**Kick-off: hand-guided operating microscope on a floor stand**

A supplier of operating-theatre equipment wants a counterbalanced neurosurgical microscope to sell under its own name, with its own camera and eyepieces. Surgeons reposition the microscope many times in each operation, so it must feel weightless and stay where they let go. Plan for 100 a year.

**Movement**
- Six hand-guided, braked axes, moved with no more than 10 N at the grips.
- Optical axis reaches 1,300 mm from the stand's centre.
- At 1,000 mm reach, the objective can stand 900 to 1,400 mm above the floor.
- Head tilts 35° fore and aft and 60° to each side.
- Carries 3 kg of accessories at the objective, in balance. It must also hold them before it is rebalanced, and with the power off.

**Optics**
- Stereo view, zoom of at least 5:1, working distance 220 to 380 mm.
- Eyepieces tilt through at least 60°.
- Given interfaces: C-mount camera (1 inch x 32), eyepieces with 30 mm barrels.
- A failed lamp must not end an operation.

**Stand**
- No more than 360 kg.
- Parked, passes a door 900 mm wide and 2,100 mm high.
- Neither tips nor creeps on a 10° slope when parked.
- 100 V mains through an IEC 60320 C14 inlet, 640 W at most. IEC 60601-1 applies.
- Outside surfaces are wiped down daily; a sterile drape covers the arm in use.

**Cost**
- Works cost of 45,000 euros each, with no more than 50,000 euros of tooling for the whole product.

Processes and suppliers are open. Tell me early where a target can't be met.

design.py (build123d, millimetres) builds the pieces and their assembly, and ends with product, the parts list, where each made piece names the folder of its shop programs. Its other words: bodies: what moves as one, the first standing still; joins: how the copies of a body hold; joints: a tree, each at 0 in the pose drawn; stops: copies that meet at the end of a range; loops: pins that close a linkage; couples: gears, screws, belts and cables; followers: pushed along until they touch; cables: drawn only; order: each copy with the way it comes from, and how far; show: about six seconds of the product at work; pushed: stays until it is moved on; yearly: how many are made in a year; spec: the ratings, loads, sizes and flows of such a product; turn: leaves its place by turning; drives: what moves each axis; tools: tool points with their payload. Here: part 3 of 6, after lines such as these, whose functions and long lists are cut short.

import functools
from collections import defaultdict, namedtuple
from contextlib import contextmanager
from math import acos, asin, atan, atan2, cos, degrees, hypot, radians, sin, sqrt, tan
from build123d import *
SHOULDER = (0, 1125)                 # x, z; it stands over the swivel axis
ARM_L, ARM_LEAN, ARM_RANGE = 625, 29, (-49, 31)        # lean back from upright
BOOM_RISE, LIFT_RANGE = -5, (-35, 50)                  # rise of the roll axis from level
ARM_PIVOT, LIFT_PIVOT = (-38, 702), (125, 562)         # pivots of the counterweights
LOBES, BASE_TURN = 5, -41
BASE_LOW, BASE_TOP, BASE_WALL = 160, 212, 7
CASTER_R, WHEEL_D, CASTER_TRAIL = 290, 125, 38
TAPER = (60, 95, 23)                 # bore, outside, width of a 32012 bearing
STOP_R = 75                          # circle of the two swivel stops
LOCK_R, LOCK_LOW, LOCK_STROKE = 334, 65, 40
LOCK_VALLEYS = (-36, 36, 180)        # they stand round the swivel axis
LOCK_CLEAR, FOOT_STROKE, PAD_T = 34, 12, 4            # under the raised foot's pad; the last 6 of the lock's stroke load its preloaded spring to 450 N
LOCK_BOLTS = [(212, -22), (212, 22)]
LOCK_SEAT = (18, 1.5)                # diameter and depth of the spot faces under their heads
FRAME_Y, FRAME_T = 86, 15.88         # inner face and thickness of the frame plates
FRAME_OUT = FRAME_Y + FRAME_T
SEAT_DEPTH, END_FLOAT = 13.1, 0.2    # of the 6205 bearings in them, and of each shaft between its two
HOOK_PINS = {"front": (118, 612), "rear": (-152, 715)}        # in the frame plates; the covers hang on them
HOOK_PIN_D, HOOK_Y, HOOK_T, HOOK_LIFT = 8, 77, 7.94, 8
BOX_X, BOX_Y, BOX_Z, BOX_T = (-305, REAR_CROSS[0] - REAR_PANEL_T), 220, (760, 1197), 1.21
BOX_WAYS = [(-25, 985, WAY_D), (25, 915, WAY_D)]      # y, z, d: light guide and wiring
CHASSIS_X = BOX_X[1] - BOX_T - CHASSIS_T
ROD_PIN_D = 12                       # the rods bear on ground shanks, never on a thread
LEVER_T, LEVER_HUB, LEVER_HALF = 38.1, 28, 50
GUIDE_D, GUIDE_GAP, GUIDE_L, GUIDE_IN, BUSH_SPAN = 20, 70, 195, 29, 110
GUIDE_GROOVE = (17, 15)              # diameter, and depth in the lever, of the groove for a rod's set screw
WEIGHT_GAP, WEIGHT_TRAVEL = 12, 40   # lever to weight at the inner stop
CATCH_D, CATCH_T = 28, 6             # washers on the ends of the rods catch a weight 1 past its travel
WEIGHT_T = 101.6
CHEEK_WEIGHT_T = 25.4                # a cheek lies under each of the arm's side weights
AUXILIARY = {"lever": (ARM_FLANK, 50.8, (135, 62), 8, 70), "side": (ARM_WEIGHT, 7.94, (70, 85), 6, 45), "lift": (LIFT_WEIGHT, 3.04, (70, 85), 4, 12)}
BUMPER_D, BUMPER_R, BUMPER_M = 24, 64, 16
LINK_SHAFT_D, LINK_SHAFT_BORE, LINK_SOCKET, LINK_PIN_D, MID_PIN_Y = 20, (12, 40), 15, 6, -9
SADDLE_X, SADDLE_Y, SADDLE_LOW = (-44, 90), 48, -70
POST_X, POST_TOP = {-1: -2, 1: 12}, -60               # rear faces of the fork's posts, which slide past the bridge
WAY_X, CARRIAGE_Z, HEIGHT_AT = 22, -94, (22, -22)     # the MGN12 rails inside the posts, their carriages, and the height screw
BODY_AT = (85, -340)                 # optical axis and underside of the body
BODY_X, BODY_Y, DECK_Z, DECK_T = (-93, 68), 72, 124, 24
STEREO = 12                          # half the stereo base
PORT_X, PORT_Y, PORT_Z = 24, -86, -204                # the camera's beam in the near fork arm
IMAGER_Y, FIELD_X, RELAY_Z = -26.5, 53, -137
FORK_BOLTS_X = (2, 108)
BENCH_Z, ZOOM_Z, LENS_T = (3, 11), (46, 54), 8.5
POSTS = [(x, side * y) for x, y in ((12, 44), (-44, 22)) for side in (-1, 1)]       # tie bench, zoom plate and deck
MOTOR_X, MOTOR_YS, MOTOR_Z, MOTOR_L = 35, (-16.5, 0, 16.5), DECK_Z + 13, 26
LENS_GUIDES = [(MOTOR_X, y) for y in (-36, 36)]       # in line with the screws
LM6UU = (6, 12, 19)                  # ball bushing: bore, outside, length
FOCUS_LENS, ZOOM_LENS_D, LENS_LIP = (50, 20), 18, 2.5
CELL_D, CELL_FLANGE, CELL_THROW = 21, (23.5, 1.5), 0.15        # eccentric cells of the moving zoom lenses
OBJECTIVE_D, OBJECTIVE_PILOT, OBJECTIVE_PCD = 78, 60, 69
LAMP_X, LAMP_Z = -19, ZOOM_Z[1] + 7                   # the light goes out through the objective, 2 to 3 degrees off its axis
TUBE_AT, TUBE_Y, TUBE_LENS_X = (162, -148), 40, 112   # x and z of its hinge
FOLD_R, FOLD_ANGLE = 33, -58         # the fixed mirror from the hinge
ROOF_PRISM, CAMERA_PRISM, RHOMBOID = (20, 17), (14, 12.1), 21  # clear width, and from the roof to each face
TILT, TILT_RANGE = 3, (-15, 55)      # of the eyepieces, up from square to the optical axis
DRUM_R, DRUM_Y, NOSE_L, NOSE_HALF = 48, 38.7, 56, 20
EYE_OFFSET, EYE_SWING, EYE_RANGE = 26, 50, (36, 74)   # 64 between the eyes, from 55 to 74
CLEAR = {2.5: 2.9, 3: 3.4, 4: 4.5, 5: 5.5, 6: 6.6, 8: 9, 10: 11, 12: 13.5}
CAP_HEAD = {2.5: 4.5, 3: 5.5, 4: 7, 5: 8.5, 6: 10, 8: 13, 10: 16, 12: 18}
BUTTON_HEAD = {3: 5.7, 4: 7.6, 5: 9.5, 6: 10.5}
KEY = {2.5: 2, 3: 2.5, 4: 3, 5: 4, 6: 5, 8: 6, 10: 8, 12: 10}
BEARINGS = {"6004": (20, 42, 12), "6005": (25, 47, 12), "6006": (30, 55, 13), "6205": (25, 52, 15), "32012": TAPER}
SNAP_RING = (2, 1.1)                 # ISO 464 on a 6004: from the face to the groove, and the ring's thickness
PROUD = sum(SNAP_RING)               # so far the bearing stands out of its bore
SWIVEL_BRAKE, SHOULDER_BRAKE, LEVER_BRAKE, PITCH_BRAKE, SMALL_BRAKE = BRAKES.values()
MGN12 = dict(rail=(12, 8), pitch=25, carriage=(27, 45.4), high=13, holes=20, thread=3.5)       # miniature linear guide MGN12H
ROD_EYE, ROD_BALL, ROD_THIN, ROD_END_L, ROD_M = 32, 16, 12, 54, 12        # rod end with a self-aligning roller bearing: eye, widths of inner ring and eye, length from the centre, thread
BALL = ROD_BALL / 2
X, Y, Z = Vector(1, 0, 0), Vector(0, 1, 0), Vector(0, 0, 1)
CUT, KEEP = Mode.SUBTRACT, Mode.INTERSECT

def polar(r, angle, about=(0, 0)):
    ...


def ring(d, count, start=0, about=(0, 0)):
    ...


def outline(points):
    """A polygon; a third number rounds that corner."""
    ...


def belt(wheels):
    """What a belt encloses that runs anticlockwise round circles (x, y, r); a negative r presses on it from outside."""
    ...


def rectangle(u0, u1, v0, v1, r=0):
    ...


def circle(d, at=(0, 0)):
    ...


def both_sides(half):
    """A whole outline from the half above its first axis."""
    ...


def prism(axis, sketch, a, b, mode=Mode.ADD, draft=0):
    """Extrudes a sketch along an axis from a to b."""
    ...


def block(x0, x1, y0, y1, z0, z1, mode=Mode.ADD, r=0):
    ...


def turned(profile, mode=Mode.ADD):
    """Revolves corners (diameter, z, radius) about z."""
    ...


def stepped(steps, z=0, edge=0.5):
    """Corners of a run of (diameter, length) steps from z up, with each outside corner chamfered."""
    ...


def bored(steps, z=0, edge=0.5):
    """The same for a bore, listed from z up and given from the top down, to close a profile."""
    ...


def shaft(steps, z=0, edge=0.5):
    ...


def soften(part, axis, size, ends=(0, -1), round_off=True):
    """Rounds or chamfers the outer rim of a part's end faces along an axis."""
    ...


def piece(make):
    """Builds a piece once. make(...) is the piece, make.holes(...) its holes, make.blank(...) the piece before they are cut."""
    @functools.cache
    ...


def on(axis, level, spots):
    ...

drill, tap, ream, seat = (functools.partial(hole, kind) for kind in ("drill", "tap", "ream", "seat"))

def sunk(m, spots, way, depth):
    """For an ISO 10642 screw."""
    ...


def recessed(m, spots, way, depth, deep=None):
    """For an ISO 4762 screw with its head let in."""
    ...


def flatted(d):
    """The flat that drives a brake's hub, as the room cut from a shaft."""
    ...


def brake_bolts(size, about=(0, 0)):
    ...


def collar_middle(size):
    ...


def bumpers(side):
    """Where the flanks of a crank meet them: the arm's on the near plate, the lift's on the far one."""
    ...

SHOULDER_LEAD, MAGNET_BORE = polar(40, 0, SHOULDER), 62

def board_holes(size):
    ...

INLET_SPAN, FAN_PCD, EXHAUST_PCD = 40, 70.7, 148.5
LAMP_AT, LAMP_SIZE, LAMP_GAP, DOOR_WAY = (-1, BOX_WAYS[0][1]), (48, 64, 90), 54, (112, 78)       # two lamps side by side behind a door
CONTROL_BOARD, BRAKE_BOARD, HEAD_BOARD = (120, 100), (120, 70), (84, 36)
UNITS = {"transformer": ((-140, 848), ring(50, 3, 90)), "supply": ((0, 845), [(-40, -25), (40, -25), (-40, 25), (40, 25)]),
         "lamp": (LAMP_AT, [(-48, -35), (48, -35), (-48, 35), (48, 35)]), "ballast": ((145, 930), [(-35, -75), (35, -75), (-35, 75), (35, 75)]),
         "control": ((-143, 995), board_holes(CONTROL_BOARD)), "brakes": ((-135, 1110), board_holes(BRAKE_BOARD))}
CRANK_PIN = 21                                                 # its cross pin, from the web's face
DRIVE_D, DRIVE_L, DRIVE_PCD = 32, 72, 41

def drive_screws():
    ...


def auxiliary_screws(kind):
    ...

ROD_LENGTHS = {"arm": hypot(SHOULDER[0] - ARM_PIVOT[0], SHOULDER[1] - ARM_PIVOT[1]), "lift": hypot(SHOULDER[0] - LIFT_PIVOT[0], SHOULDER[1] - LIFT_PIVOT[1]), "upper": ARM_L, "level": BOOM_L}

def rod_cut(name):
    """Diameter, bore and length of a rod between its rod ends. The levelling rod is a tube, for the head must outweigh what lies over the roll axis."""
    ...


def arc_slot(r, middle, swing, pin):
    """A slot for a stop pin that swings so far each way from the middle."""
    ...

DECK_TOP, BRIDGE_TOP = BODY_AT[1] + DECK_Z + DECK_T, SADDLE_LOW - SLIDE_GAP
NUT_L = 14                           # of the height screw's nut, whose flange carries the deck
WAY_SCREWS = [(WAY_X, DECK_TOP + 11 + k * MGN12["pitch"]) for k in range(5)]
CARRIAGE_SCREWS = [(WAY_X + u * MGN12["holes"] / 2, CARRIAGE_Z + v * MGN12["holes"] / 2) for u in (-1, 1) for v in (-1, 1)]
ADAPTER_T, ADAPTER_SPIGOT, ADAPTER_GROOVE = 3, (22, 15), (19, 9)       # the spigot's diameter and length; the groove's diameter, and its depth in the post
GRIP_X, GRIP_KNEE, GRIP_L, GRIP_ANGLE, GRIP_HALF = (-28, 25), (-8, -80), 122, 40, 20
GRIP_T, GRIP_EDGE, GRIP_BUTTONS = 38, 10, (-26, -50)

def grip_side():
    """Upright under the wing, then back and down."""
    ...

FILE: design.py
@piece
def make_grip():
    """Hangs from z = 0. Solid, smooth and painted, so that it can be wiped down."""
    with BuildPart() as grip:
        prism("y", grip_side(), -GRIP_T / 2, GRIP_T / 2)
        fillet([e for e in grip.edges() if abs(e.center().Y) > GRIP_T / 2 - 1 and e.center().Z < -1], GRIP_EDGE)
        drill(6, on("z", 0, ring(26, 2)), -Z, 12, blind=True)                    # for M5 inserts
        drill(8, [(0, 0, 0)], -Z, 6 - GRIP_BUTTONS[1], blind=True)
        for z in GRIP_BUTTONS:
            drill(12, [(GRIP_X[1], 0, z)], -X, GRIP_X[1] - 1, blind=True, recess=(16, 1))
    return grip.part


@piece
def make_camera_adapter():
    """It is screwed into the camera first; a thumb screw in its groove then holds it in the post."""
    (d, long), (groove, at) = ADAPTER_SPIGOT, ADAPTER_GROOVE
    steps = [(d - 0.04, long - at - 2.6), (groove, 5.2), (d - 0.04, at - 2.6), (30, ADAPTER_T), (22.5, 2), (25.4, 4)]       # C-mount thread, 1 inch x 32
    with BuildPart() as adapter:
        turned([*stepped(steps, -long, 0.3), *bored([(14, long + ADAPTER_T + 6)], -long)])
    return adapter.part


# ================================================================ microscope body; z = 0 on its underside, on the optical axis
def body_plan(inset=0):
    x0, x1 = BODY_X
    return outline(both_sides([(x0 + inset, BODY_Y - inset, 10 - inset), (x1 - 26 - inset / 2, BODY_Y - inset, 16 - inset), (x1 - inset, 30 - inset / 2, 16 - inset)]))


def motor_screws():
    return [(MOTOR_X + side * 12, y) for y in MOTOR_YS for side in (-1, 1)]


HEAD_BOARD_AT, TUBE_BOLTS = (-37, 49.5), [(x, y) for x in (-14, 20) for y in (-33, 33)]
EYES, COVER_SCREWS = ring(2 * STEREO, 2, 90), both_sides([(24, 46), (-50, 0)])
DECK_POCKETS = [(-74, -24, -66, -38), (-68, -24, 31, 66), (-87, -52, -7, 27), (-36, -16, -22, 22)]       # lighten it from below
GUIDE_ENDS = (BENCH_Z[0] + 2, DECK_Z + 12)
UPSTAND_X, CONDENSER_D, CONDENSER_L, CONDENSER_SCREW = (-40, -28), 22, 102, 94
BACK_SCREWS = [(-86, y) for y in (-42, 42)]
DECK_STEP = (50, 8)                  # where it begins, and its depth: the tube's cradle reaches down into it


@piece
def make_optics_deck():
    top = DECK_Z + DECK_T
    with BuildPart() as deck:
        prism("z", body_plan(), DECK_Z, top)
        block(DECK_STEP[0], BODY_X[1], -BODY_Y, BODY_Y, top - DECK_STEP[1], top, CUT)
        soften(deck, Axis.Z, 1.5, ends=(-1,), round_off=False)
        block(-12, 12, -24, 24, DECK_Z + 3, top, CUT, r=4)                       # beam splitter
        for pocket in DECK_POCKETS:
            block(*pocket, DECK_Z, top - 5, CUT, r=8)
        block(MOTOR_X - 16, MOTOR_X + 16, MOTOR_YS[0] - 9, MOTOR_YS[-1] + 9, DECK_Z, MOTOR_Z, CUT, r=3.3)       # the lens motors
        drill(16, on("z", DECK_Z, EYES), Z, 3)
        drill(14, [(0, -BODY_Y, PORT_Z - BODY_AT[1])], Y, BODY_Y - 23)
        drill(16, [(0, -BODY_Y, PORT_Z - BODY_AT[1])], Y, BODY_Y + IMAGER_Y, blind=True)
        tap(5, on("z", DECK_Z, POSTS), Z, 11, blind=True)
        ream(6, on("z", DECK_Z, LENS_GUIDES), Z, GUIDE_ENDS[1] - DECK_Z, blind=True)
        tap(2.5, on("z", MOTOR_Z, motor_screws()), Z, 7, blind=True)
        tap(3, on("z", DECK_Z, BACK_SCREWS), Z, 8, blind=True)
        tap(3, on("z", DECK_Z, [(HEAD_BOARD_AT[0] + x, HEAD_BOARD_AT[1] + y) for x, y in board_holes(HEAD_BOARD)]), Z, 8, blind=True)
        ream(12, [(HEIGHT_AT[0] - BODY_AT[0], HEIGHT_AT[1], DECK_Z)], Z, DECK_T, recess=(24, DECK_T - NUT_L + 4))
        recessed(4, on("z", DECK_Z, TUBE_BOLTS), Z, DECK_T, 12)
        for side in (-1, 1):
            tap(6, on("y", side * BODY_Y, [(x - BODY_AT[0], PORT_Z - BODY_AT[1]) for x in FORK_BOLTS_X]), -Y * side, 15, blind=True)
    return deck.part


@piece
def make_bench_plate():
    low, top = BENCH_Z
    with BuildPart() as plate:
        prism("z", outline(both_sides([(-56, 28, 10), (6, 53, 10), (30, 53, 10), (46, 36, 10)])), low, top)
        drill(50, [(0, 0, low)], Z, top - low)
        seat(OBJECTIVE_PILOT, [(0, 0, low)], Z, 2.5, blind=True)
        recessed(5, on("z", low, POSTS), Z, top - low, 5.2)
        ream(6, on("z", top, LENS_GUIDES), -Z, top - low)
        tap(3, on("z", low, [*ring(OBJECTIVE_PCD, 3), *COVER_SCREWS]), Z, top - low)
    return plate.part


def lens_seats(d, spots, low, top):
    """Each lens is dropped in from above, onto a lip."""
    seat(d, on("z", top, spots), -Z, top - low - LENS_LIP, blind=True)
    drill(d - 3, on("z", low + LENS_LIP, spots), -Z, LENS_LIP)


@piece
def make_zoom_plate():
    """Carries the zoom's fixed lenses, the prism that sends the light down, and the condenser."""
    (low, top), (x0, x1) = ZOOM_Z, UPSTAND_X
    with BuildPart() as plate:
        prism("z", outline(both_sides([(x0, 14, 4), (-51, 14, 2), (-51, 27, 6), (8, 52, 8), (MOTOR_X - 12, 52, 8)])), low, top)
        block(x0, x1, -14, 14, top, LAMP_Z + 13)
        lens_seats(ZOOM_LENS_D, EYES, top - LENS_T, top)
        drill(12, [(LAMP_X, 0, top)], -Z, top - low)
        drill(CLEAR[5], on("z", top, POSTS), -Z, top - low)
        drill(13, [(x0, 0, LAMP_Z)], X, x1 - x0)
        seat(20, [(x0, 0, LAMP_Z)], X, 8, blind=True)
    return plate.part


SLEEVE_L = {True: LM6UU[2], False: LM6UU[2] + 1.5}


@piece
def make_lens_carrier(twin):
    """It runs on two ball bushings. The variator's is turned over, so that its sleeves hang down."""
    rims = [(*EYES[0], 12.5), (-12.5, 0, -4), (*EYES[1], 12.5)] if twin else [(0, 0, 28)]
    with BuildPart() as carrier:
        prism("z", belt([*rims, *[(*spot, 8) for spot in LENS_GUIDES]]), 0, LENS_T)
        for spot in LENS_GUIDES:
            prism("z", circle(16, spot), LENS_T, SLEEVE_L[twin])
        ream(LM6UU[1], on("z", SLEEVE_L[twin], LENS_GUIDES), -Z, SLEEVE_L[twin])
        ream(7, on("z", LENS_T, [(MOTOR_X, y) for y in MOTOR_YS]), -Z, LENS_T)
        if twin:
            seat(CELL_D, on("z", LENS_T, EYES), -Z, LENS_T)
        else:
            lens_seats(FOCUS_LENS[0], [(0, 0)], 0, LENS_T)
    return carrier.part


@piece
def make_lens_cell():
    """Its seat is off centre. On the collimator the cells are turned by their flats until both eyes' images agree through the whole zoom, and then cemented."""
    flange, t = CELL_FLANGE
    with BuildPart() as cell:
        turned([*stepped([(CELL_D - 0.02, LENS_T), (flange, t)], edge=0.3), (ZOOM_LENS_D - 3, LENS_T + t), (ZOOM_LENS_D - 3, 0)])
        block(-flange, flange, -11, 11, 0, LENS_T + t, KEEP)
        seat(ZOOM_LENS_D, [(CELL_THROW, 0, LENS_T + t)], -Z, LENS_T + t - LENS_LIP, blind=True)
    return cell.part


@piece
def make_condenser_tube():
    """Its lens is shut in between the step of its bore and the zoom plate. Its end stands out of the body, as the light guide's socket."""
    with BuildPart() as tube:
        turned([*stepped([(19.95, 8), (CONDENSER_D, CONDENSER_L - 8)], edge=0.3), (9, CONDENSER_L), (8, CONDENSER_L - 0.5), (8, 22), (13, 22), (13, 6), (16, 6), (16, 0.5), (17, 0)])
        tap(5, [(0, CONDENSER_D / 2, CONDENSER_SCREW)], -Y, CONDENSER_D / 2 - 3)
    return tube.part


@piece
def make_objective_cell():
    """Its spigot centres it in the bench plate."""
    with BuildPart() as cell:
        turned([*stepped([(OBJECTIVE_D, 12 + BENCH_Z[0]), (OBJECTIVE_PILOT - 0.02, 2)], -12), *bored([(50, 3), (54, 11 + BENCH_Z[0])], -12)])
        recessed(3, on("z", -12, ring(OBJECTIVE_PCD, 3)), Z, 12 + BENCH_Z[0], 3)
    return cell.part


DIALS, BOSS_AT = [(-20, 28), (26, 28)], (1, 28)
BULGE, BACK_Y, BACK_LOW = ((BODY_X[0] - 20, 24), (BODY_X[0] - 24, 112)), 58, 12       # x and z of the ends of the body's back
INLETS, INLET_Z, INLET_D = {"near leads": -36, "camera": -12, "harness": 12, "far leads": 36}, 95, 16        # its split grommets; their holes pass the plugs


def inlet(name):
    """On the outside of the back, pointing out."""
    (x0, z0), (x1, z1) = BULGE
    return Plane((x0 + (x1 - x0) * (INLET_Z - z0) / (z1 - z0), INLETS[name], INLET_Z), z_dir=(z0 - z1, 0, x1 - x0))


@piece
def make_body_back():
    """It stays on the deck, with all that passes through it."""
    x0, wide = BODY_X[0] - 0.3, BACK_Y - 3
    with BuildPart() as back:
        prism("y", outline([(x0, BACK_LOW), (*BULGE[0], 6), (*BULGE[1], 8), (x0, DECK_Z)]), -BACK_Y, BACK_Y)
        prism("y", outline([(x0, BACK_LOW + 3.5), (BULGE[0][0] + 3, BULGE[0][1] + 2, 3), (BULGE[1][0] + 3, BULGE[1][1] - 2, 5), (x0, DECK_Z - 6)]), -wide, wide, CUT)
        block(x0, BACK_SCREWS[0][0] + 5, 0.5 - wide, wide - 0.5, DECK_Z - 6, DECK_Z)
        drill(CLEAR[3], on("z", DECK_Z, BACK_SCREWS), -Z, 6)
        drill(CONDENSER_D + 0.6, [(BULGE[1][0], 0, LAMP_Z)], X, 10)
        for name in INLETS:
            drill(INLET_D, [inlet(name).origin], -inlet(name).z_dir, 4)
    return back.part


@piece
def make_body_cover():
    """Open toward the back, so that it slides off downward past the light guide and the leads."""
    with BuildPart() as cover:
        prism("z", body_plan(), 0, DECK_Z - 0.3)
        soften(cover, Axis.Z, 3, ends=(0,))
        prism("z", body_plan(3), BENCH_Z[0], DECK_Z, CUT)
        block(BODY_X[0], BODY_X[0] + 3, 3 - BACK_Y, BACK_Y - 3, BACK_LOW + 3.5, DECK_Z, CUT)
        prism("y", circle(14, BOSS_AT), -BODY_Y, -BODY_Y - 3, draft=35)
        drill(OBJECTIVE_D + 1, [(0, 0, 0)], Z, BENCH_Z[0])
        sunk(3, on("z", 0, COVER_SCREWS), Z, BENCH_Z[0])
        drill(7.4, on("y", -BODY_Y, DIALS), Y, 3)
        prism("y", belt([(-66, 72, 2.5), (-52, 46, 2.5)]), -BODY_Y, -BODY_Y + 3, CUT)       # air slot by the condenser
    return cover.part


@piece
def make_dial():
    with BuildPart() as dial:
        turned([(0, 0), (24, 0), (24, 12), (21, 14), (0, 14)])
        ream(6, [(0, 0, 0)], Z, 9, blind=True)
        tap(3, [(12, 0, 5)], -X, 10)
    return dial.part


# ================================================================ binocular tube, in the head's coordinates
BEAM_Z, TUBE_BACK = DECK_TOP - 1 + ROOF_PRISM[1], (BODY_AT[0] - 20, -146)       # the beams over the deck; x and z of the cradle's rear corner
CRADLE_R, CRADLE_ENDS = DRUM_R + 0.6, (-50, 125)      # it covers the drum's window at any tilt
CHEEK_T, CHEEK_DISC, CHEEK_SCREWS, CLAMP_AT = 12, 4, [(106, -146), (179, -200)], (180, -180)
# the drum: its bore, the inner face of its near end, the bush in that end and the guide ring in the open one (bore, outside, length)
DRUM_BORE, DRUM_END, TUBE_BUSH, GUIDE_RING = 88, -28.8, (35, 39, 8), (85, 90, 5.6)
DRUM_WINDOW = (23, 24, -14)          # the light comes in here at any tilt: half width, top and front
CHEEK_FACE, TILT_PIN = DRUM_Y - 6, (30, 240)          # the far cheek's inner face; radius and angle of the stop pin
SPIGOT, SPIGOT_GROOVE, EYE_PIN_R = (23, 10), (21.5, 5), 16      # of the prism housings: diameter and length, the groove's diameter and depth in the nose
BEAM_D, HOUSING_L, SOCKET_L = 19.5, 4 + RHOMBOID + 0.5, 10
# Two equal links, one from the mirror bar and one from the drum, meet in a slot of the tilting mirror's carrier, and keep it half way between them
KITE_R, KITE_L, KITE_LEAD, KITE_T, KITE_PIN = 38, 60, 10, 3.04, 3
MIRROR_Y, MIRROR_T, FOLD_MIRROR, TILT_MIRROR = 22, 3, 20, 34
KITE_Y = -MIRROR_Y - 0.5
FOLD_AT, BAR_PIN = polar(FOLD_R, FOLD_ANGLE / 2), polar(KITE_R, FOLD_ANGLE / 2 + KITE_LEAD)       # along the fixed mirror's normal, and across it
BAR_X, BAR_Z = FOLD_AT[0] + MIRROR_T, (-15.5, -3)
BAR_SCREW = (BAR_X + 3.5, BAR_Z[1] - 3.5)

def kite_reach(tilt):
    """From the hinge to the pin in the slot."""
    along, aside = polar(KITE_R, (tilt - FOLD_ANGLE) / 2)
    return sqrt(KITE_L ** 2 - aside ** 2) - along


@piece
def make_binocular_body():
    """A cradle for the drum. Its back is low enough to rise under the saddle"""
    (rear, back), step, front, low = TUBE_BACK, BODY_AT[0] + DECK_STEP[0] + 0.5, BODY_AT[0] + BODY_X[1] + 1, DECK_TOP - DECK_STEP[1] + 0.5
    lip, brow = (polar(CRADLE_R + 7, angle, TUBE_AT) for angle in CRADLE_ENDS)
    mouths, room = on("x", rear, [(y, BEAM_Z) for _, y in EYES]), STEREO + ROOF_PRISM[0] / 2 + 4.5
    with BuildPart() as tube:
        prism("y", outline([(rear, DECK_TOP), (step, DECK_TOP), (step, low), (front, low), (front, -210, 4), (184, -206, 16), lip, TUBE_AT, brow, (106, -124, 30),
                            (SADDLE_X[1] + 7, back, 8), (rear, back, 4)]), -TUBE_Y, TUBE_Y)
        prism("y", circle(2 * CRADLE_R, TUBE_AT), -TUBE_Y, TUBE_Y, CUT)
        block(rear + 5, BODY_AT[0] + ROOF_PRISM[1] + 1.5, -room, room, DECK_TOP, back - 5, CUT, r=4.8)        # for the roof prisms
        drill(19, mouths, X, 5)                                                                                # ways in for the tube lenses
        seat(ZOOM_LENS_D, mouths, X, TUBE_LENS_X - rear, blind=True)
        drill(ZOOM_LENS_D - 1.5, mouths, X, 70)
        tap(4, on("z", DECK_TOP, [(BODY_AT[0] + x, y) for x, y in TUBE_BOLTS]), Z, 11, blind=True)
        for side in (-1, 1):
            tap(4, on("y", side * TUBE_Y, CHEEK_SCREWS), -Y * side, 11, blind=True)
    return tube.part


def in_the_tube(spot):
    """x and z in the head of a place on the mirror bar."""
    x, z, _ = Vector(*spot).rotate(Axis.Z, FOLD_ANGLE / 2)
    return TUBE_AT[0] + x, TUBE_AT[1] + z


TILT_PIN_AT = polar(*TILT_PIN, TUBE_AT)


@piece
def make_tube_cheek(side):
    """A pilot centres it in the cradle, and the drum turns on its spigot. The near one has the clamp and the stop, the far one the mirrors."""
    inner, disc, outer, pilot, heel = side * TUBE_Y, side * (TUBE_Y + CHEEK_DISC), side * (TUBE_Y + CHEEK_T), side * (TUBE_Y - 1), (174, -190, 20)
    with BuildPart() as cheek:
        prism("y", belt([heel, (166, -160, 35), (168, -150, 30), (166, -160, 35)]), inner, outer)
        soften(cheek, Axis.Y, 2.5, ends=(0 if side < 0 else -1,), round_off=False)
        prism("y", belt([heel, (*TUBE_AT, CRADLE_R + 2), (*CHEEK_SCREWS[0], 7), (*TUBE_AT, CRADLE_R + 2)]), inner, disc)
        prism("y", circle(2 * CRADLE_R - 0.05, TUBE_AT), inner, pilot)
        if side < 0:
            prism("y", circle(TUBE_BUSH[0] - 0.05, TUBE_AT), inner, TUBE_BUSH[2] - DRUM_Y)
            tap(5, on("y", outer, [CLAMP_AT]), Y, CHEEK_T + 1)
            ream(4, on("y", pilot, [TILT_PIN_AT]), -Y, 7.5, blind=True)
        else:
            prism("y", circle(GUIDE_RING[0] - 0.05, TUBE_AT), inner, CHEEK_FACE)
            ream(6.03, on("y", CHEEK_FACE, [TUBE_AT]), Y, 15, blind=True)
            ream(KITE_PIN, on("y", CHEEK_FACE, [in_the_tube(BAR_PIN)]), Y, 5, blind=True)
            sunk(3, on("y", outer, [in_the_tube(BAR_SCREW)]), -Y, outer - CHEEK_FACE)
        sunk(4, on("y", disc, CHEEK_SCREWS[:1]), -Y * side, CHEEK_DISC)
        sunk(4, on("y", outer, CHEEK_SCREWS[1:]), -Y * side, CHEEK_T)
    return cheek.part


@piece
def make_mirror_bar():
    """About the hinge, with x along its mirror's normal."""
    with BuildPart() as bar:
        block(BAR_X, BAR_X + 7, KITE_Y, CHEEK_FACE, *BAR_Z)
        tap(3, on("y", CHEEK_FACE, [BAR_SCREW]), -Y, 8, blind=True)
        ream(KITE_PIN, on("y", CHEEK_FACE, [BAR_PIN]), -Y, 5, blind=True)
        ream(KITE_PIN, on("y", KITE_Y, [BAR_PIN]), Y, 7, blind=True)
    return bar.part


KITE_SLOT_DEPTH = 6.5


@piece
def make_mirror_carrier():
    """The mirror's face passes through the hinge, and looks along x."""
    slot = [polar(kite_reach(tilt) + 0.5 * more, 180 + KITE_LEAD) for tilt, more in zip(TILT_RANGE, (-1, 1))]
    low, high = [(-MIRROR_T - 2, side * (TILT_MIRROR / 2 - 2), 2) for side in (-1, 1)]
    with BuildPart() as carrier:
        prism("y", belt([low, high, (*slot[1], 4)]), KITE_Y, -KITE_Y)
        prism("y", belt([low, (0, 0, 6.5), high, (*slot[1], 4)]), -KITE_Y, CHEEK_FACE - 0.1)
        prism("y", belt([(*end, KITE_PIN / 2 + 0.02) for end in slot]), KITE_Y, KITE_Y + KITE_SLOT_DEPTH, CUT)
        ream(6, [(0, CHEEK_FACE - 0.1, 0)], -Y, CHEEK_FACE - 0.1 + KITE_Y)
    return carrier.part


@piece
def make_mirror_link():
    """A pin is tight in its far end, and its near end turns on one."""
    with BuildPart() as link:
        prism("z", belt([(0, 0, 3.5), (KITE_L, 0, 3.5)]), 0, KITE_T)
        ream(KITE_PIN + 0.03, [(0, 0, 0)], Z, KITE_T)
        ream(KITE_PIN, [(KITE_L, 0, 0)], Z, KITE_T)
    return link.part


def eye_pin(side):
    """y and z in the nose; it stands in the middle of the housing's swing."""
    z, y = polar(EYE_PIN_R, sum(EYE_RANGE) / 2)
    return side * (STEREO + y), z


def tilt_slot():
    return arc_slot(TILT_PIN[0], TILT_PIN[1] - sum(TILT_RANGE) / 2, (TILT_RANGE[1] - TILT_RANGE[0]) / 2, 4)


@piece
def make_eyepiece_carrier():
    """The drum and its nose, about the hinge."""
    mouths, (half, top, floor) = on("x", NOSE_L, [(y, 0) for _, y in EYES]), DRUM_WINDOW
    with BuildPart() as drum:
        prism("y", belt([(0, 0, DRUM_R), *both_sides([(DRUM_R + 0.6, -NOSE_HALF - 8, -8), (NOSE_L - 1, 1 - NOSE_HALF, 1)])]), -DRUM_Y, DRUM_Y)
        prism("y", circle(DRUM_BORE), DRUM_END, DRUM_Y, CUT)
        prism("x", rectangle(-half, half, -DRUM_R - 10, top, 6.5), -DRUM_R, floor, CUT)
        prism("y", tilt_slot(), -DRUM_Y, 3 - DRUM_Y, CUT)
        seat(GUIDE_RING[1], [(0, DRUM_Y, 0)], -Y, GUIDE_RING[2], blind=True)
        seat(TUBE_BUSH[1], [(0, -DRUM_Y, 0)], Y, DRUM_Y + DRUM_END)
        ream(KITE_PIN + 0.03, on("y", -DRUM_Y, [polar(KITE_R, KITE_LEAD)]), Y, DRUM_Y + DRUM_END)
        drill(BEAM_D, mouths, -X, NOSE_L - DRUM_BORE / 2 + 2)
        seat(SPIGOT[0], mouths, -X, SPIGOT[1] + 0.5, blind=True, sink=SPIGOT[0] + 0.6)
        ream(3, on("x", NOSE_L, map(eye_pin, (-1, 1))), -X, 8, blind=True)
        tap(4, [(NOSE_L - SPIGOT_GROOVE[1], y, -NOSE_HALF) for _, y in EYES], Z, NOSE_HALF - SPIGOT[0] / 2 + 1)
    return drum.part


def eye_slot():
    return arc_slot(EYE_PIN_R, 0, (EYE_RANGE[1] - EYE_RANGE[0]) / 2, 3)


def housing_plan():
    return belt([(0, 0, STEREO - 0.2), (EYE_OFFSET, 0, 19)])


def rhomboid_plan(play=0):
    return belt([(x, 0, RHOMBOID / 2 + play) for x in (0, EYE_OFFSET)])


@piece
def make_prism_housing():
    """Swung by hand on its spigot; a spring plunger in the groove holds it in, and keeps its setting."""
    (d, long), (groove, at) = SPIGOT, SPIGOT_GROOVE
    with BuildPart() as housing:
        prism("z", housing_plan(), 0, HOUSING_L)
        prism("z", circle(d - 0.04), -long, 0)
        turned([(groove, -at - 2), (d, -at - 2), (d, 2 - at), (groove, 2 - at)], CUT)
        prism("z", eye_slot(), 0, 2.5, CUT)
        prism("z", rhomboid_plan(0.1), 4, HOUSING_L, CUT)
        drill(BEAM_D, [(0, 0, -long)], Z, long + 4)
    return housing.part


@piece
def make_eyepiece_socket():
    """The housing's lid. It is slid until the eyepiece is centred on the image, and then cemented."""
    with BuildPart() as socket:
        prism("z", housing_plan(), 0, 2)
        prism("z", circle(38, (EYE_OFFSET, 0)), 2, SOCKET_L)
        seat(30, [(EYE_OFFSET, 0, SOCKET_L)], -Z, SOCKET_L - 1.5, blind=True)
        drill(24, [(EYE_OFFSET, 0, 1.5)], -Z, 1.5)
        tap(3, [(EYE_OFFSET + 19, 0, SOCKET_L - 4)], -X, 5)
    return socket.part


# ================================================================ bought parts
def bought(make):
    """Builds a bought part once, from the features that its function lists."""
    @functools.wraps(make)
    @functools.cache
    def build(*sizes):
        with BuildPart() as part:
            make(*sizes)
        return part.part
    return build


def hexagon(af):
    return outline(ring(af / cos(radians(30)), 6))


def bores(d, spots, a, b, axis="z"):
    for spot in spots:
        prism(axis, circle(d, spot), a, b, CUT)


@bought
def make_screw(kind, m, long):
    head, top, key = {"cap": ([(m, 0), (CAP_HEAD[m], 0), (CAP_HEAD[m], 0.9 * m), (CAP_HEAD[m] - 0.2 * m, m)], m, KEY[m]),
                      "button": ([(m, 0), (BUTTON_HEAD.get(m), 0), (BUTTON_HEAD.get(m), 0.1 * m), (1.45 * m, 0.38 * m), (0.8 * m, 0.55 * m)], 0.55 * m, 0.62 * m),
                      "sunk": ([(m, -0.62 * m), (2.24 * m, 0)], 0, 0.62 * m), "set": ([(m, 0)], 0, m / 2)}[kind]
    turned([(0, -long), (0.8 * m, -long), (m, 0.1 * m - long), *head, (0, top)])
    prism("z", hexagon(key), top, top - 0.45 * m, CUT)


@bought
def make_pin(d, long, z=0):
    turned(shaft([(d, long)], z, min(0.1 * d, 0.8)))


@bought
def make_diamond_pin(d, shank, head):
    """Its shank is m6; its head, e8, is relieved to two lands, which bear along y. Retaining compound keeps it from turning."""
    turned(shaft([(d + 0.01, shank), (d - 0.03, head)], 0, 0.1 * d))
    for turn in (0, 180):
        prism("z", Rot(0, 0, turn) * outline(both_sides([(0.38 * d, 0), (0.12 * d, d / 2), (d, d / 2)])), shank, shank + head, CUT)


@bought
def make_pull_dowel(long):
    turned(shaft([(LINK_PIN_D, long)], 0, 0.6))
    bores(4, [(0, 0)], long - 6, long)


@bought
def make_ring(bore, d, long, z=0):
    turned([(bore, z), (d, z), (d, z + long), (bore, z + long)])


@bought
def make_bush(bore, d, long):
    """Its flange stands on z = 0."""
    turned([(bore, -long), (d, -long), (d, 0), (d + 5, 0), (d + 5, 1.5), (bore, 1.5)])


@bought
def make_nut(m, af, high):
    prism("z", hexagon(af), 0, high)
    bores(m, [(0, 0)], 0, high)


@bought
def make_clinch_nut(m, shank, d):
    turned([(m, -0.9), (shank, -0.9), (shank, 0), (d, 0), (d, 2), (m, 2)])


@bought
def make_standoff(m, af, long, stud, deep):
    prism("z", hexagon(af), 0, long)
    prism("z", circle(m), -stud, 0)
    bores(m, [(0, 0)], long - deep, long)


@bought
def make_locknut(m, face, d, high):
    """z = 0 bears on the inner ring."""
    turned([(m, 0), (face, 0), (d, 2), (d, high), (m, high)])
    for angle in range(0, 360, 90):
        prism("z", Rot(0, 0, angle) * rectangle(d / 2 - 2.5, d, -3, 3), 0, high, CUT)


@bought
def make_bearing(name, inner):
    bore, d, wide = BEARINGS[name]
    split = bore + 0.318 * (d - bore)
    snap_ring = [(d, wide - PROUD), (46.3, wide - PROUD), (46.3, wide - SNAP_RING[0]), (d, wide - SNAP_RING[0])] * (name == "6004")

    def race(play):
        rib = [(split + 6 * play, 0.3 * wide - play), (split + 6 + play, 0.3 * wide - play), (split + 6 + play, 0.7 * wide + play), (split + 6 * play, 0.7 * wide + play)]
        return [(split + 6 * play, 0), *rib * (name not in ("6005", "6205")), (split + 6 * play, wide)]

    turned([(bore, 0), *race(0), (bore, wide)] if inner else [(d - 0.6, 0), (d, 0.3), *snap_ring, (d, wide - 0.3), (d - 0.6, wide), *race(0.03)[::-1]])


def flange_plan(size):
    """The lever brake's flange is square, with its screws in the corners."""
    plan = circle(size.flange[0])
    return (plan & Rot(0, 0, 45) * rectangle(-size.d / 2, size.d / 2, -size.d / 2, size.d / 2)).faces()[0] if size == LEVER_BRAKE else plan


@bought
def make_brake_magnet(size):
    """Its back lies on z = 0."""
    bore = MAGNET_BORE if size.d > 80 else 46
    turned([(bore, 0), (size.d, 0), (size.d, size.magnet), (bore, size.magnet)])
    if size.flange:
        prism("z", flange_plan(size).cut(circle(bore)).faces()[0], 0, size.flange[1])
    elif size == SMALL_BRAKE:
        turned([(size.collar[0] + 2, 0), (bore, 0), (bore, 3), (size.collar[0] + 2, 3)])
    for spot in brake_bolts(size):
        prism("z", circle(size.m if size == PITCH_BRAKE else CLEAR[size.m], spot), 0, 8 if size == PITCH_BRAKE else size.flange[1] if size.flange else 3, CUT)
        if size == SHOULDER_BRAKE:
            prism("z", circle(2.24 * size.m + 0.1, spot), size.flange[1], size.flange[1] - 3, CUT, draft=45)


@bought
def make_brake_hub(size):
    """With its armature, which lies on the magnet's poles. The pitch brake's is pinned; the others are bored to the shaft's flat."""
    (collar, long), top = size.collar, size.magnet + size.armature
    turned([(0, size.magnet), (size.d - 2, size.magnet), (size.d - 2, top), (0, top)])
    prism("z", circle(collar), *((top, top + long) if long else (8, top)))
    bore = circle(size.bore + 0.04)
    prism("z", bore if size == PITCH_BRAKE else bore.cut(Pos(0.02, 0) * flatted(size.bore)), 0, top + long, CUT)
    if size == PITCH_BRAKE:
        bores(LINK_PIN_D, [(0, collar_middle(size))], -collar, collar, "y")
    elif size == SMALL_BRAKE:
        bores(6, brake_bolts(size), size.magnet, top)           # ways to the magnet's screws
    elif long > 10:
        bores(6, [(0, collar_middle(size))], 0, collar, "x")


@bought
def make_rod_end(ball):
    """The eye's axis is x; the shank points to -z."""
    if ball:
        Sphere(0.35 * ROD_EYE)
        prism("x", circle(ROD_EYE), -BALL, BALL, KEEP)
        bores(ROD_PIN_D, [(0, 0)], -ROD_BALL, ROD_BALL, "x")
    else:
        prism("x", circle(ROD_EYE), -ROD_THIN / 2, ROD_THIN / 2)
        turned([(0, -ROD_END_L), (ROD_M - 2, -ROD_END_L), (ROD_M, 1 - ROD_END_L), (ROD_M, -0.6 * ROD_EYE), (ROD_THIN - 1, -0.4 * ROD_EYE), (0, -0.4 * ROD_EYE)])
        Sphere(0.35 * ROD_EYE + 0.06, mode=CUT)


@bought
def make_caster(part):
    """z = 0 bears under the base; the wheel trails toward -x."""
    axle = (-CASTER_TRAIL, WHEEL_D / 2 - BASE_LOW)
    if part == "stem":
        turned(shaft([(34, 4), (20, 9.1), (64, 10), (16, 25)], -23.1))
    elif part == "fork":
        prism("y", belt([(*axle, 15), (24, -22, 8), (24, -14, 4), (-44, -14, 4), (-66, -44, 14)]), -27, 27)
        prism("z", circle(74), -19, -10)
        block(-90, 50, -22, 22, -130, -19, CUT)
        prism("y", circle(12, axle), -30, 30)
        bores(20.2, [(0, 0)], -19, -10)
    else:
        turned([(12.1, -21.9), (30, -21.9), (36, -16), (WHEEL_D - 26, -16), (WHEEL_D - 22, -19), (WHEEL_D, -19, 9), (WHEEL_D, 19, 9), (WHEEL_D - 22, 19), (WHEEL_D - 26, 16), (36, 16), (30, 21.9), (12.1, 21.9)])


LOCK_TOP, PEDAL_Z = BASE_LOW - 10, 205


@bought
def make_floor_lock(part):
    """z = 0 on the floor. Trodden down it latches, and the foot gives against its spring; the side pedal lets it spring up."""
    collar, sole = LOCK_TOP - 6, LOCK_CLEAR + PAD_T
    piston = sole + 3 + FOOT_STROKE
    if part == "pad":
        turned([(0, LOCK_CLEAR), (86, LOCK_CLEAR, 2), (86, sole), (0, sole)])
    elif part == "foot":
        turned([(0, sole), (88, sole), (88, piston + 2, 4), (68, piston + 4), (68, piston + 9, 2), (24.1, piston + 9), (24.1, piston + 5), (60, piston + 5), (60, sole + 3), (0, sole + 3)])
    elif part == "plunger":
        turned([(0, piston), (59.9, piston), (59.9, piston + 5), (24, piston + 5), (24, collar - 16), (31, collar - 16), (31, collar), (24, collar), (24, PEDAL_Z), (8, PEDAL_Z), (8, PEDAL_Z - 16), (0, PEDAL_Z - 16)])
    else:
        low = collar - 16 - LOCK_STROKE
        turned([(24.1, low - 6), (44, low - 6), (44, LOCK_TOP - 12), (56, LOCK_TOP - 12), (56, LOCK_TOP), (24.1, LOCK_TOP), (24.1, collar), (32, collar), (32, low), (24.1, low)])
        prism("x", outline([(14, 88), (62, 88), (62, 76), (68, 76), (68, 112), (62, 112), (62, 96), (14, 96)]), -32, -11)
        bores(5, ring(46, 2, 90), LOCK_TOP - 12, LOCK_TOP)


@bought
def make_bumper(long):
    turned(shaft([(BUMPER_M, 15), (BUMPER_D, long)], -15))


@bought
def make_guide_rod():
    low = GUIDE_IN - GUIDE_GROOVE[1] - 3.2
    turned(shaft([(GUIDE_D, low), (GUIDE_GROOVE[0], 6.4), (GUIDE_D, GUIDE_L - low - 6.4)]))
    bores(8, [(0, 0)], GUIDE_L - 20, GUIDE_L)


@bought
def make_catch_washer():
    turned([(9, 0), (CATCH_D, 0), (CATCH_D, CATCH_T - 1), (CATCH_D - 2, CATCH_T), (18.1, CATCH_T), (9, CATCH_T - 4.55)])


@bought
def make_rod_bolt(long):
    """Its head bears on z = 0."""
    turned(shaft([(10, 13), (ROD_PIN_D - 0.02, long), (18, 3)], -long - 13))
    prism("z", hexagon(5), 3, -2, CUT)


DRIVE_FLANGE, DRIVE_NUT_L = WEIGHT_GAP / 2, 30


@bought
def make_weight_drive(part):
    """Along z. The motor's case and output and the screw from the lever's end, the nut from the weight's inner face."""
    if part == "screw":
        turned(shaft([(8, 20), (12, WEIGHT_GAP + WEIGHT_TRAVEL + DRIVE_NUT_L), (20, 3)], -20, 0.3))
        return
    if part == "output":
        turned([(0, -24), (18, -24), (18, -18), (12, -18), (12, 0), (8, 0), (8, -21), (0, -21)])
        return
    low, way = (0, 1) if part == "case" else (-DRIVE_FLANGE, -1)
    block(-19, 19, -19, 19, low, low + DRIVE_FLANGE, r=3)
    prism("z", circle(DRIVE_D if part == "case" else 23.8), 0, -DRIVE_L if part == "case" else DRIVE_NUT_L)
    bores(12.1, [(0, 0)], -18, DRIVE_NUT_L)
    bores(18.2, [(0, 0)] * (part == "case"), -24, -18)
    bores(CLEAR[3], drive_screws(), low, low + DRIVE_FLANGE)
    bores(6, drive_screws(), way * 2.5, way * DRIVE_FLANGE)


@bought
def make_lens_drive(part):
    """Hangs from z = 0; the nut stands on z = 0."""
    if part == "case":
        block(-15, 15, -8, 8, -2, 0, r=2)
        prism("z", circle(15.8), -MOTOR_L, -2)
        turned([(0, -MOTOR_L), (4.1, -MOTOR_L), (4.1, 3 - MOTOR_L), (8.2, 3 - MOTOR_L), (8.2, 6 - MOTOR_L), (0, 6 - MOTOR_L)], CUT)
        bores(CLEAR[2.5], ring(24, 2), -2, 0)
    elif part == "screw":
        turned(shaft([(4, MOTOR_Z - BENCH_Z[1] - MOTOR_L + 2), (8, 3)], BENCH_Z[1] + 1 - MOTOR_Z, 0.3))
    else:
        turned([*stepped([(6.96, LENS_T)], edge=0.3), (4.1, LENS_T), (4.1, 0)])


UNIT_SIZES = {"supply": (98, 66, 110), "lamp": (120, 86, 129), "ballast": (90, 170, 95)}
UNIT_NAMES = {"transformer": "Transformer", "supply": "Power supply", "lamp": "Xenon lamp module", "ballast": "Lamp ballast"}
FAN_AT, FAN_SCREWS = 62, ring(FAN_PCD, 4, 45)


def lamp_plan(play=0):
    u, v = LAMP_SIZE[0] / 2 + play, LAMP_SIZE[1] / 2 + play
    return rectangle(-u, u, -v, v, 3)


@bought
def make_lamp():
    """Its two pins plug in at z = 0; the door bears on its handle."""
    prism("z", lamp_plan(), 0, LAMP_SIZE[2] - 10)
    block(-3, 3, -22, 22, 0, CHASSIS_X - BOX_X[0] - UNIT_SIZES["lamp"][2] + LAMP_SIZE[2], r=2)


@bought
def make_unit(name):
    """Stands on z = 0, with x across the box and y down."""
    if name == "transformer":
        turned([(0, 0), (136, 0, 6), (136, 88, 18), (50, 88, 10), (44, 70), (0, 70)])
    else:
        u, v, high = UNIT_SIZES[name]
        block(-u / 2, u / 2, -v / 2, v / 2, 0, high, r=6)
    bores(4, [(x, -y) for x, y in UNITS[name][1]], 0, 9)
    if name == "lamp":
        bores(12, [(BOX_WAYS[0][0] - LAMP_AT[0], 0)], 0, 25)
        for x, _ in ring(LAMP_GAP, 2):
            prism("z", Pos(x, 0) * lamp_plan(0.1), high - LAMP_SIZE[2], high, CUT)
        bores(4, [(x, FAN_AT + z) for x, z in FAN_SCREWS], -UNIT_SIZES[name][1] / 2, 9 - UNIT_SIZES[name][1] / 2, "y")


@bought
def make_fan(size, hub, pcd):
    block(-size / 2, size / 2, -size / 2, size / 2, 0, 25, r=4)
    turned([(hub, 0), (size - 3, 0), (size - 3, 25), (hub, 25)], CUT)
    for angle in (0, 90):
        prism("z", Rot(0, 0, angle) * rectangle(1 - size / 2, size / 2 - 1, -1.5, 1.5), 0, 3)
    bores(CLEAR[4], ring(pcd, 4, 45), 0, 25)


@bought
def make_inlet():
    block(-24, 24, -26, 26, 0, 3, r=3)
    bores(CLEAR[3], ring(INLET_SPAN, 2), 0, 3)
    block(-14, 14, -24, 24, -38, 0, r=2)
    prism("z", outline([(-8, -20), (8, -20), (8, 0), (3, 5), (-3, 5), (-8, 0)]), -14, 3, CUT)


@bought
def make_blanking_plug(d, high):
    """Four legs spring out behind a wall of 5."""
    turned([(0, high), (d, high, 0.4 * high), (d, 0), (18.8, 0), (18.8, -5.1), (19.8, -5.1), (18.2, -7.5), (17.2, -7.5), (17.2, 0), (0, 0)])
    for angle in (0, 90):
        prism("z", Rot(0, 0, angle) * rectangle(-11, 11, -3, 3), -7.5, 0, CUT)


@bought
def make_panel_part(steps, z):
    """Switches, sockets, lights and knobs: a run of (diameter, length) from z up; z = 0 is the panel's face."""
    turned(shaft(steps, z, 0.3))


@bought
def make_encoder(shaft_only):
    """z = 0 on the inside of the wall."""
    if shaft_only:
        turned(shaft([(9, 2), (5.98, 17.5)], -4, 0.3))
    else:
        block(-6, 6, -6, 6, -7, 0, r=1)
        prism("z", circle(7), 0, 6.5)
        turned([(0, -4), (9.2, -4), (9.2, -2), (6.04, -2), (6.04, 6.5), (0, 6.5)], CUT)


@bought
def make_lens(d, t, sag=2):
    """Flat below, with a seating rim; concave if sag is negative."""
    rim, middle = d / 2 - 0.03, t + min(sag, 0)
    face = Edge.make_three_point_arc((rim, middle - sag), (rim / 2, middle - sag / 4), (0, middle))
    revolve(Plane.XZ * Face(Wire([*Wire.make_polygon([(0, middle), (0, 0), (rim, 0), (rim, middle - sag)], close=False).edges(), face])), Axis.Z)


@bought
def make_variator_lens():
    """Biconcave, in a ring."""
    prism("z", circle(ZOOM_LENS_D - 0.06), 0, 6)
    for z in (-11.5, 17.5):
        with Locations((0, 0, z)):
            Sphere(13, mode=CUT)


@bought
def make_glass(kind):
    if kind == "splitter":
        block(-10, 10, -21, 21, 0, 20)
    elif kind == "rhomboid":
        a = RHOMBOID / 2
        prism("y", outline([(-a, 0), (EYE_OFFSET - a, 0), (EYE_OFFSET + a, RHOMBOID), (a, RHOMBOID)]), -a, a)
        prism("z", rhomboid_plan(0.05), 0, RHOMBOID, KEEP)
    else:
        add(make_lens(20, 5))
        block(-7, 7, -7, 7, 0, 5, KEEP)


@bought
def make_right_prism(side, long):
    """Light enters by one of the faces that look toward -x and -y, and leaves by the other."""
    a = side / 2
    prism("z", outline([(-a, -a), (a, -a), (a, 1 - a), (1 - a, a), (-a, a)]), -long / 2, long / 2)


@bought
def make_roof_prism(side, leg):
    """After Amici; its faces look the same ways as those of a right-angle prism."""
    a = side / 2
    prism("z", outline([(-a, -leg), (a, -leg), (a, -a), (-a, a), (-leg, a), (-leg, -a)]), -a, a)
    extrude(Rot(0, 0, 45) * (Plane.XZ * outline([(0, 0), (-2 * side, 2 * side), (-2 * side, -2 * side)])), side, both=True, mode=KEEP)


@bought
def make_mirror(long):
    """Its coated face lies on x = 0."""
    block(-MIRROR_T, 0, -MIRROR_Y, MIRROR_Y, -long / 2, long / 2)


@bought
def make_linear_guide(carriage):
    """MGN12H, at its height in the head; y = 0 under the rail."""
    (wide, thick), (across_it, long), high = MGN12["rail"], MGN12["carriage"], MGN12["high"]

    def section(play):
        half = wide / 2 + play
        return Rot(0, 0, 90) * outline(both_sides([(0, half), (thick - 4, half), (thick - 3, half - 1), (thick - 2, half), (thick + play, half)]))

    if carriage:
        block(-across_it / 2, across_it / 2, 3, high, CARRIAGE_Z - long / 2, CARRIAGE_Z + long / 2)
        prism("z", section(0.03), DECK_TOP, 0, CUT)
        bores(3, [(x - WAY_X, z) for x, z in CARRIAGE_SCREWS], high - MGN12["thread"], high, "y")
    else:
        prism("z", section(0), DECK_TOP, POST_TOP - 1)
        for d, y in ((3.5, 0), (6, thick - 4.5)):
            bores(d, [(0, z) for _, z in WAY_SCREWS], y, thick, "y")


@bought
def make_height_nut():
    """Its shank has a straight knurl, 0.08 over the bore"""
    turned([(8, -4), (20, -4), (20, 0), (12.08, 0), (12.08, NUT_L - 4), (8, NUT_L - 4)])


@bought
def make_eyepiece():
    turned([(0, -5), (24, -5), (24, -8), (29.96, -8), (29.96, 0), (36, 0), (36, 3), (42, 4), (42, 15), (36, 16), (36, 20), (43, 28), (43, 30), (35, 30), (26, 23), (0, 23)])


@bought
def make_camera():
    """z = 0 on the adapter's shoulder. Mount below; the body above it, with grip, display and mode dial."""
    block(-62, 34, -32, 19, 0, 16, r=10)
    prism("z", circle(36), 16, 24)
    prism("y", outline([(-68, 24, 6), (44, 24, 6), (44, 84, 8), (14, 86, 4), (8, 95, 4), (-26, 95, 4), (-32, 88, 4), (-68, 86, 10)]), -34, 19)
    prism("x", outline([(-46, 28, 8), (-30, 28), (-30, 82), (-46, 82, 8)]), 8, 42)
    block(-52, -14, -36, -34, 50, 76)
    prism("z", circle(18, (28, -8)), 84, 91)
    bores(25.4, [(0, 0)], 0, 7)


@bought
def make_keypad():
    block(-94.6, 94.6, -56.6, 56.6, 0, 1, r=4)
    for x in (-66, -22, 22, 66):
        for y in (-34, -6):
            block(x - 14, x + 14, y - 9, y + 9, 1, 1.6, r=3)


# ================================================================ where each piece goes, and in what order
places, bodies, joins, plans = defaultdict(list), defaultdict(list), [], [[]]
HERE, FLIP = Location(), Rot(180, 0, 0)
SCREW_KINDS = {"cap": ("Cap screw", "ISO4762"), "button": ("Button screw", "ISO7380"), "sunk": ("Countersunk screw", "ISO10642"), "set": ("Set screw", "ISO4026")}
standard, hardened = {}, {}
BONDED_SHAFTS = {"Lift shaft-1", "Swivel shaft-1", *[f"Link shaft-{k}" for k in range(1, 5)]}     # no anvil gets behind their bearings: they slide in, and retaining compound bonds the inner rings
#   bearing rings sit in H7 seats and, but for those of the bonded shafts, on h6 shafts, against shoulders or snap rings, bedded in retaining compound;
#   dowels (m6, with retaining compound) and wrapped bushes (oversize as sold) are drawn at their nominal size; inserts are melted in; rubber bushes are squeezed in
# Locknuts, pivot studs, rod screws, bumpers and set screws go in with medium thread locker, which is not listed as a join


def aim(at, z, x=None):
    return Plane(at, x_dir=x, z_dir=z).location


def sideways(spot, y, side=1, angle=0):
    """At x, z and y, with its z axis across the stand and its x axis at an angle up from level."""
    return aim((spot[0], y, spot[1]), Y * side, X.rotate(Axis.Y, -angle))


def point(frame, *at):
    return [round(v, 4) for v in (frame * Pos(*at)).position]


def toward(frame, way):
    return [round(v, 6) for v in (frame * Pos(way)).position - frame.position]


def place(name, body, at, **joined_to):
    places[name].append(at)
    copy = f"{name}-{len(places[name])}"
    bodies[body].append(copy)
    joins.extend([copy, other, how] for how, other in joined_to.items())
    return copy


def step(copies, frame, way, travel):
    plans[-1].append({"put": copies, **({"from": toward(frame, way), "travel": travel} if plans[-1] or len(plans) == 1 and travel else {})})


def put(name, body, at, way=Z, travel=40, **joined_to):
    """way: where it comes from, in its own coordinates."""
    step([copy := place(name, body, at, **joined_to)], at, way, travel)
    return copy


def put_all(name, body, spots, way=Z, travel=40, **joined_to):
    step([place(name, body, at, **joined_to) for at in spots], spots[0], way, travel)


@contextmanager
def group(name, frame, way, travel, first=None):
    """first: a move that frees it before it leaves along way."""
    plans.append([])
    yield
    steps = plans.pop()
    plans[-1].append({"group": name, "steps": steps})
    if first:
        plans[-1].append({"put": [f"@{name}"], "path": [toward(frame, first), toward(frame, way * travel)]})
    else:
        step([f"@{name}"], frame, way, travel)


def screws(kind, m, long, body, frame, spots, way, aside=None):
    """spots: where the heads bear; way: the way they go in; aside: whence they come, if something stands behind them."""
    name = f"{SCREW_KINDS[kind][0]} M{m}x{long}"
    standard[name] = f"{SCREW_KINDS[kind][1]} M{m}x{long}"
    put_all(name, body, [frame * aim(spot, -way) for spot in spots], Z, long + 2)
    if aside:
        plans[-1][-1] = {"put": plans[-1][-1]["put"], "path": [toward(frame, -way * (long + 15)), toward(frame, aside)]}


HARD_DOWELS = {(8, 50), (12, 32), (12, 40), (5, 16), (5, 28), (8, 80), (12, 120)}        # those that carry the rods and the counterweights' torque, and the stops
PULL_DOWELS = {(6, 32), (6, 40)}                                               # those of the links: hardened, and drawn out for service by their M4 thread
DIAMOND_PINS = {"Diamond pin 4": (4, 7, 5), "Diamond pin 8": (8, 8, 12)}       # diameter, shank, head: they clock what a spigot or a round dowel locates


def dowel(d, long, body, frame, foot, out, host, travel=0):
    """From its foot outward; it is tight in host."""
    name = f"Dowel {d}x{long}"
    if (d, long) in HARD_DOWELS | PULL_DOWELS:
        hardened[name] = d, long
    else:
        standard[name] = f"ISO2338 {d}x{long}"
    return put(name, body, frame * aim(foot, out), Z, travel or long + 10, press=host)


def through_pin(d, long, body, frame, centre, out, host):
    return dowel(d, long, body, frame, Vector(centre) - out * long / 2, out, host)


def bearing(kind, at, outer, inner):
    """at: on the seat's floor, pointing out. outer, inner: the body and the piece that each ring is tight on."""
    step([place(f"Bearing {kind} {which}", body, at, **{"glue" if host in BONDED_SHAFTS else "press": host}) for which, (body, host) in (("outer", outer), ("inner", inner))], at, Z, 30)


def snap_bearings(frame, cheek, outers, inners):
    """A 6004 in each end of a bore along y, far one first."""
    for side, outer, inner in zip((1, -1), outers, inners):
        bearing("6004", frame * aim((0, side * (cheek + PROUD - BEARINGS["6004"][2]), 0), Y * side), outer, inner)


def brake(name, at, fixed, turning, flat=0, way=Z, travel=60):
    """Magnet and hub; flat: the angle from the magnet to the shaft's flat."""
    pair = [place(f"{name} brake magnet", fixed, at), place(f"{name} brake hub", turning, at * Rot(0, 0, flat))]
    step(pair, at, way, travel)
    return pair


def small_brake(at, fixed, turning, axle):
    """Its hub is bonded on the shaft's flat, against the shoulder."""
    pair = brake("Small", at, fixed, turning)
    screws("cap", SMALL_BRAKE.m, 8, fixed, at, on("z", 3, brake_bolts(SMALL_BRAKE)), -Z)
    plans[-1][-1]["travel"] = 45
    joins.append([pair[1], axle, "glue"])
    return pair


def hub_screw(size, body, at):
    screws("set", 6, 12, body, at, [(size.bore / 2 - 2.5 + 12, 0, collar_middle(size))], -X)


def rod(name, kind, a, b, y, frame=HERE):
    """A rod with its two rod ends, from a to b: (body that the inner ring is clamped to, x, z). Gives those rings."""
    long, ends, rings = rod_cut(kind)[-1], [Vector(x, y, z) for _, x, z in (a, b)], []
    middle = frame * aim((ends[0] + ends[1]) / 2, ends[1] - ends[0], Y)
    put(name, body := name.lower(), middle)
    for (host, *_), turn in ((b, HERE), (a, FLIP)):
        eye = middle * turn * Pos(0, 0, ROD_LENGTHS[kind] / 2)
        with group(f"{body} end on {host}", eye, Z, 30):
            step([place("Rod end M12", body, eye), ball := place("Rod end ball 12", host, eye)], eye, Z, 0)
            put("Thin nut M12", body, middle * turn * Pos(0, 0, long / 2), -Z, 30)
        rings.insert(0, ball)
    return rings


# ---------------------------------------------------------------- base
BASE = Rot(0, 0, BASE_TURN)
CASTER_HEADING = 292
CASTERS = [Pos((BASE * Pos(*spot, BASE_LOW)).position) * Rot(0, 0, CASTER_HEADING) for spot in ring(2 * CASTER_R, LOBES)]
WHEEL_AT = aim((-CASTER_TRAIL, 0, WHEEL_D / 2 - BASE_LOW), Y)
LOCKS = [BASE * Rot(0, 0, valley) * Pos(LOCK_R, 0, 0) for valley in LOCK_VALLEYS]

put("Base", "base", BASE, travel=0)
bearing("32012", Pos(0, 0, BASE_TOP - TAPER[2]), ("base", "Base-1"), ("column", "Spindle-1"))
screws("cap", 8, 8, "base", HERE, [(-STOP_R, 0, BASE_TOP)], -Z)
for k, at in enumerate(LOCKS, 1):
    with group(f"floor lock {k}", at, -Z, 70):
        put("Lock housing", "base", at * Pos(0, 0, LOCK_LOW))
        step([place("Floor lock", "base", at), place("Floor lock plunger", f"lock {k}", at), place("Floor lock foot", f"foot {k}", at), place("Floor lock pad", f"foot {k}", at)], at, -Z, 150)
        screws("sunk", 5, 20, "base", at, on("z", BASE_LOW, ring(46, 2, 90)), -Z)
        put("Lock pedal", f"lock {k}", at * Pos(0, 0, PEDAL_Z))
        screws("sunk", 8, 25, f"lock {k}", at, [(0, 0, PEDAL_Z + 11)], -Z)
    screws("cap", 10, 30, "base", at, on("z", LOCK_TOP + LOCK_SEAT[1], [(x - LOCK_R, y) for x, y in LOCK_BOLTS]), Z)
for k, at in enumerate(CASTERS, 1):
    step([place("Caster stem", "base", at), place("Caster fork", f"caster {k}", at), place("Caster wheel", f"wheel {k}", at * WHEEL_AT)], at, -Z, 35)


# ---------------------------------------------------------------- column frame with the counterweights
CRANK_ANGLE = {"arm": 180 + ARM_LEAN, "lift": 180 + BOOM_RISE}
SIDES = {-1: "Near", 1: "Far"}
PIVOTS = {"arm lever": (ARM_PIVOT, "Arm weight shaft-1"), "lift lever": (LIFT_PIVOT, "Lift weight shaft-1")}
SHOULDER_SHAFTS = {-1: ("arm", "Trunnion-1"), 1: ("lift crank", "Lift shaft-1")}
counterweights = {}

def frame_side(side):
    plate = put(f"{SIDES[side]} frame plate", "column", HERE)
    for spot, inner in [(SHOULDER, SHOULDER_SHAFTS[side]), *[(spot, (body, axle)) for body, (spot, axle) in PIVOTS.items()]]:
        bearing("6205", sideways(spot, side * (FRAME_Y + SEAT_DEPTH), -side), ("column", plate), inner)
    for x, z in HOOK_PINS.values():
        dowel(HOOK_PIN_D, 24, "column", HERE, (x, side * (HOOK_Y - 1 + 24), z), -Y * side, plate)
    name, y = ("Arm bumper", -FRAME_Y) if side < 0 else ("Lift bumper", FRAME_OUT)
    put_all(name, "column", [sideways(spot, y) for spot in bumpers(side)], Z, 20)


def auxiliary_weight(kind, name, body, at):
    _, t, _, m, long = AUXILIARY[kind]
    put(name, body, at)
    screws("sunk", m, long, body, at, on("z", t, auxiliary_screws(kind)), -Z)


def counterweight(name, kind, at, long, setting):
    """A lever with its drive, guide rods and weight."""
    lever, body, end = f"{kind.lower()} lever", f"{name} weight", at * aim((long, 0, 0), X, Y)
    counterweights[name] = dict(at=at, lever=lever, setting=setting)
    face = end * Pos(0, 0, WEIGHT_GAP + setting)
    put(f"{kind} weight lever", lever, at)
    if kind == "Arm":
        auxiliary_weight("lever", "Arm auxiliary weight", lever, at * FLIP * Pos(0, 0, LEVER_T / 2))
    step([place("Weight motor", lever, end), place("Weight motor output", f"{body} screw", end)], end, Z, 80)
    screws("cap", 3, 10, lever, end, on("z", 2.5, drive_screws()), -Z)
    put_all("Guide rod", lever, [end * Pos(*spot, -GUIDE_IN) for spot in ring(GUIDE_GAP, 2)])
    screws("set", 6, 8, lever, at, on("z", GUIDE_GROOVE[0] / 2 + 8, [(long - GUIDE_GROOVE[1], side * GUIDE_GAP / 2) for side in (-1, 1)]), -Z)
    with group(body, end, Z, GUIDE_L):
        mass = put(f"{kind} weight", body, middle := at * Pos(long + WEIGHT_GAP + setting, 0, 0))
        for turn in (FLIP, HERE):
            flank = middle * turn * Pos(0, 0, WEIGHT_T / 2)
            if kind == "Arm":
                put("Arm weight cheek", body, flank)
                auxiliary_weight("side", "Arm side weight", body, flank * Pos(0, 0, CHEEK_WEIGHT_T))
            else:
                auxiliary_weight("lift", "Lift side weight", body, flank)
        for depth in (BUSH_SPAN - 25, 0):
            put_all("Guide bush", body, [face * Pos(*spot, depth) for spot in ring(GUIDE_GAP, 2)], -Z, depth + 30, press=mass)
        # the motor draws the screw's M8 spigot into its output, up to the shoulder, with high-strength thread locker
        step([place("Lead screw", f"{body} screw", end), place("Lead screw nut", body, face)], end, -Z, 110)
        screws("cap", 3, 10, body, face, on("z", -2.5, drive_screws()), Z)
    put_all("Catch washer", lever, [end * Pos(*spot, GUIDE_L - GUIDE_IN) for spot in ring(GUIDE_GAP, 2)], Z, 30)
    screws("sunk", 8, 20, lever, end, on("z", GUIDE_L - GUIDE_IN + CATCH_T, ring(GUIDE_GAP, 2)), -Z)


def pinned_crank(body, at, way=Z):
    crank = put("Crank", body, at, way, 140)
    through_pin(8, 50, body, at, (0, 0, CRANK_PIN), -Y, crank)
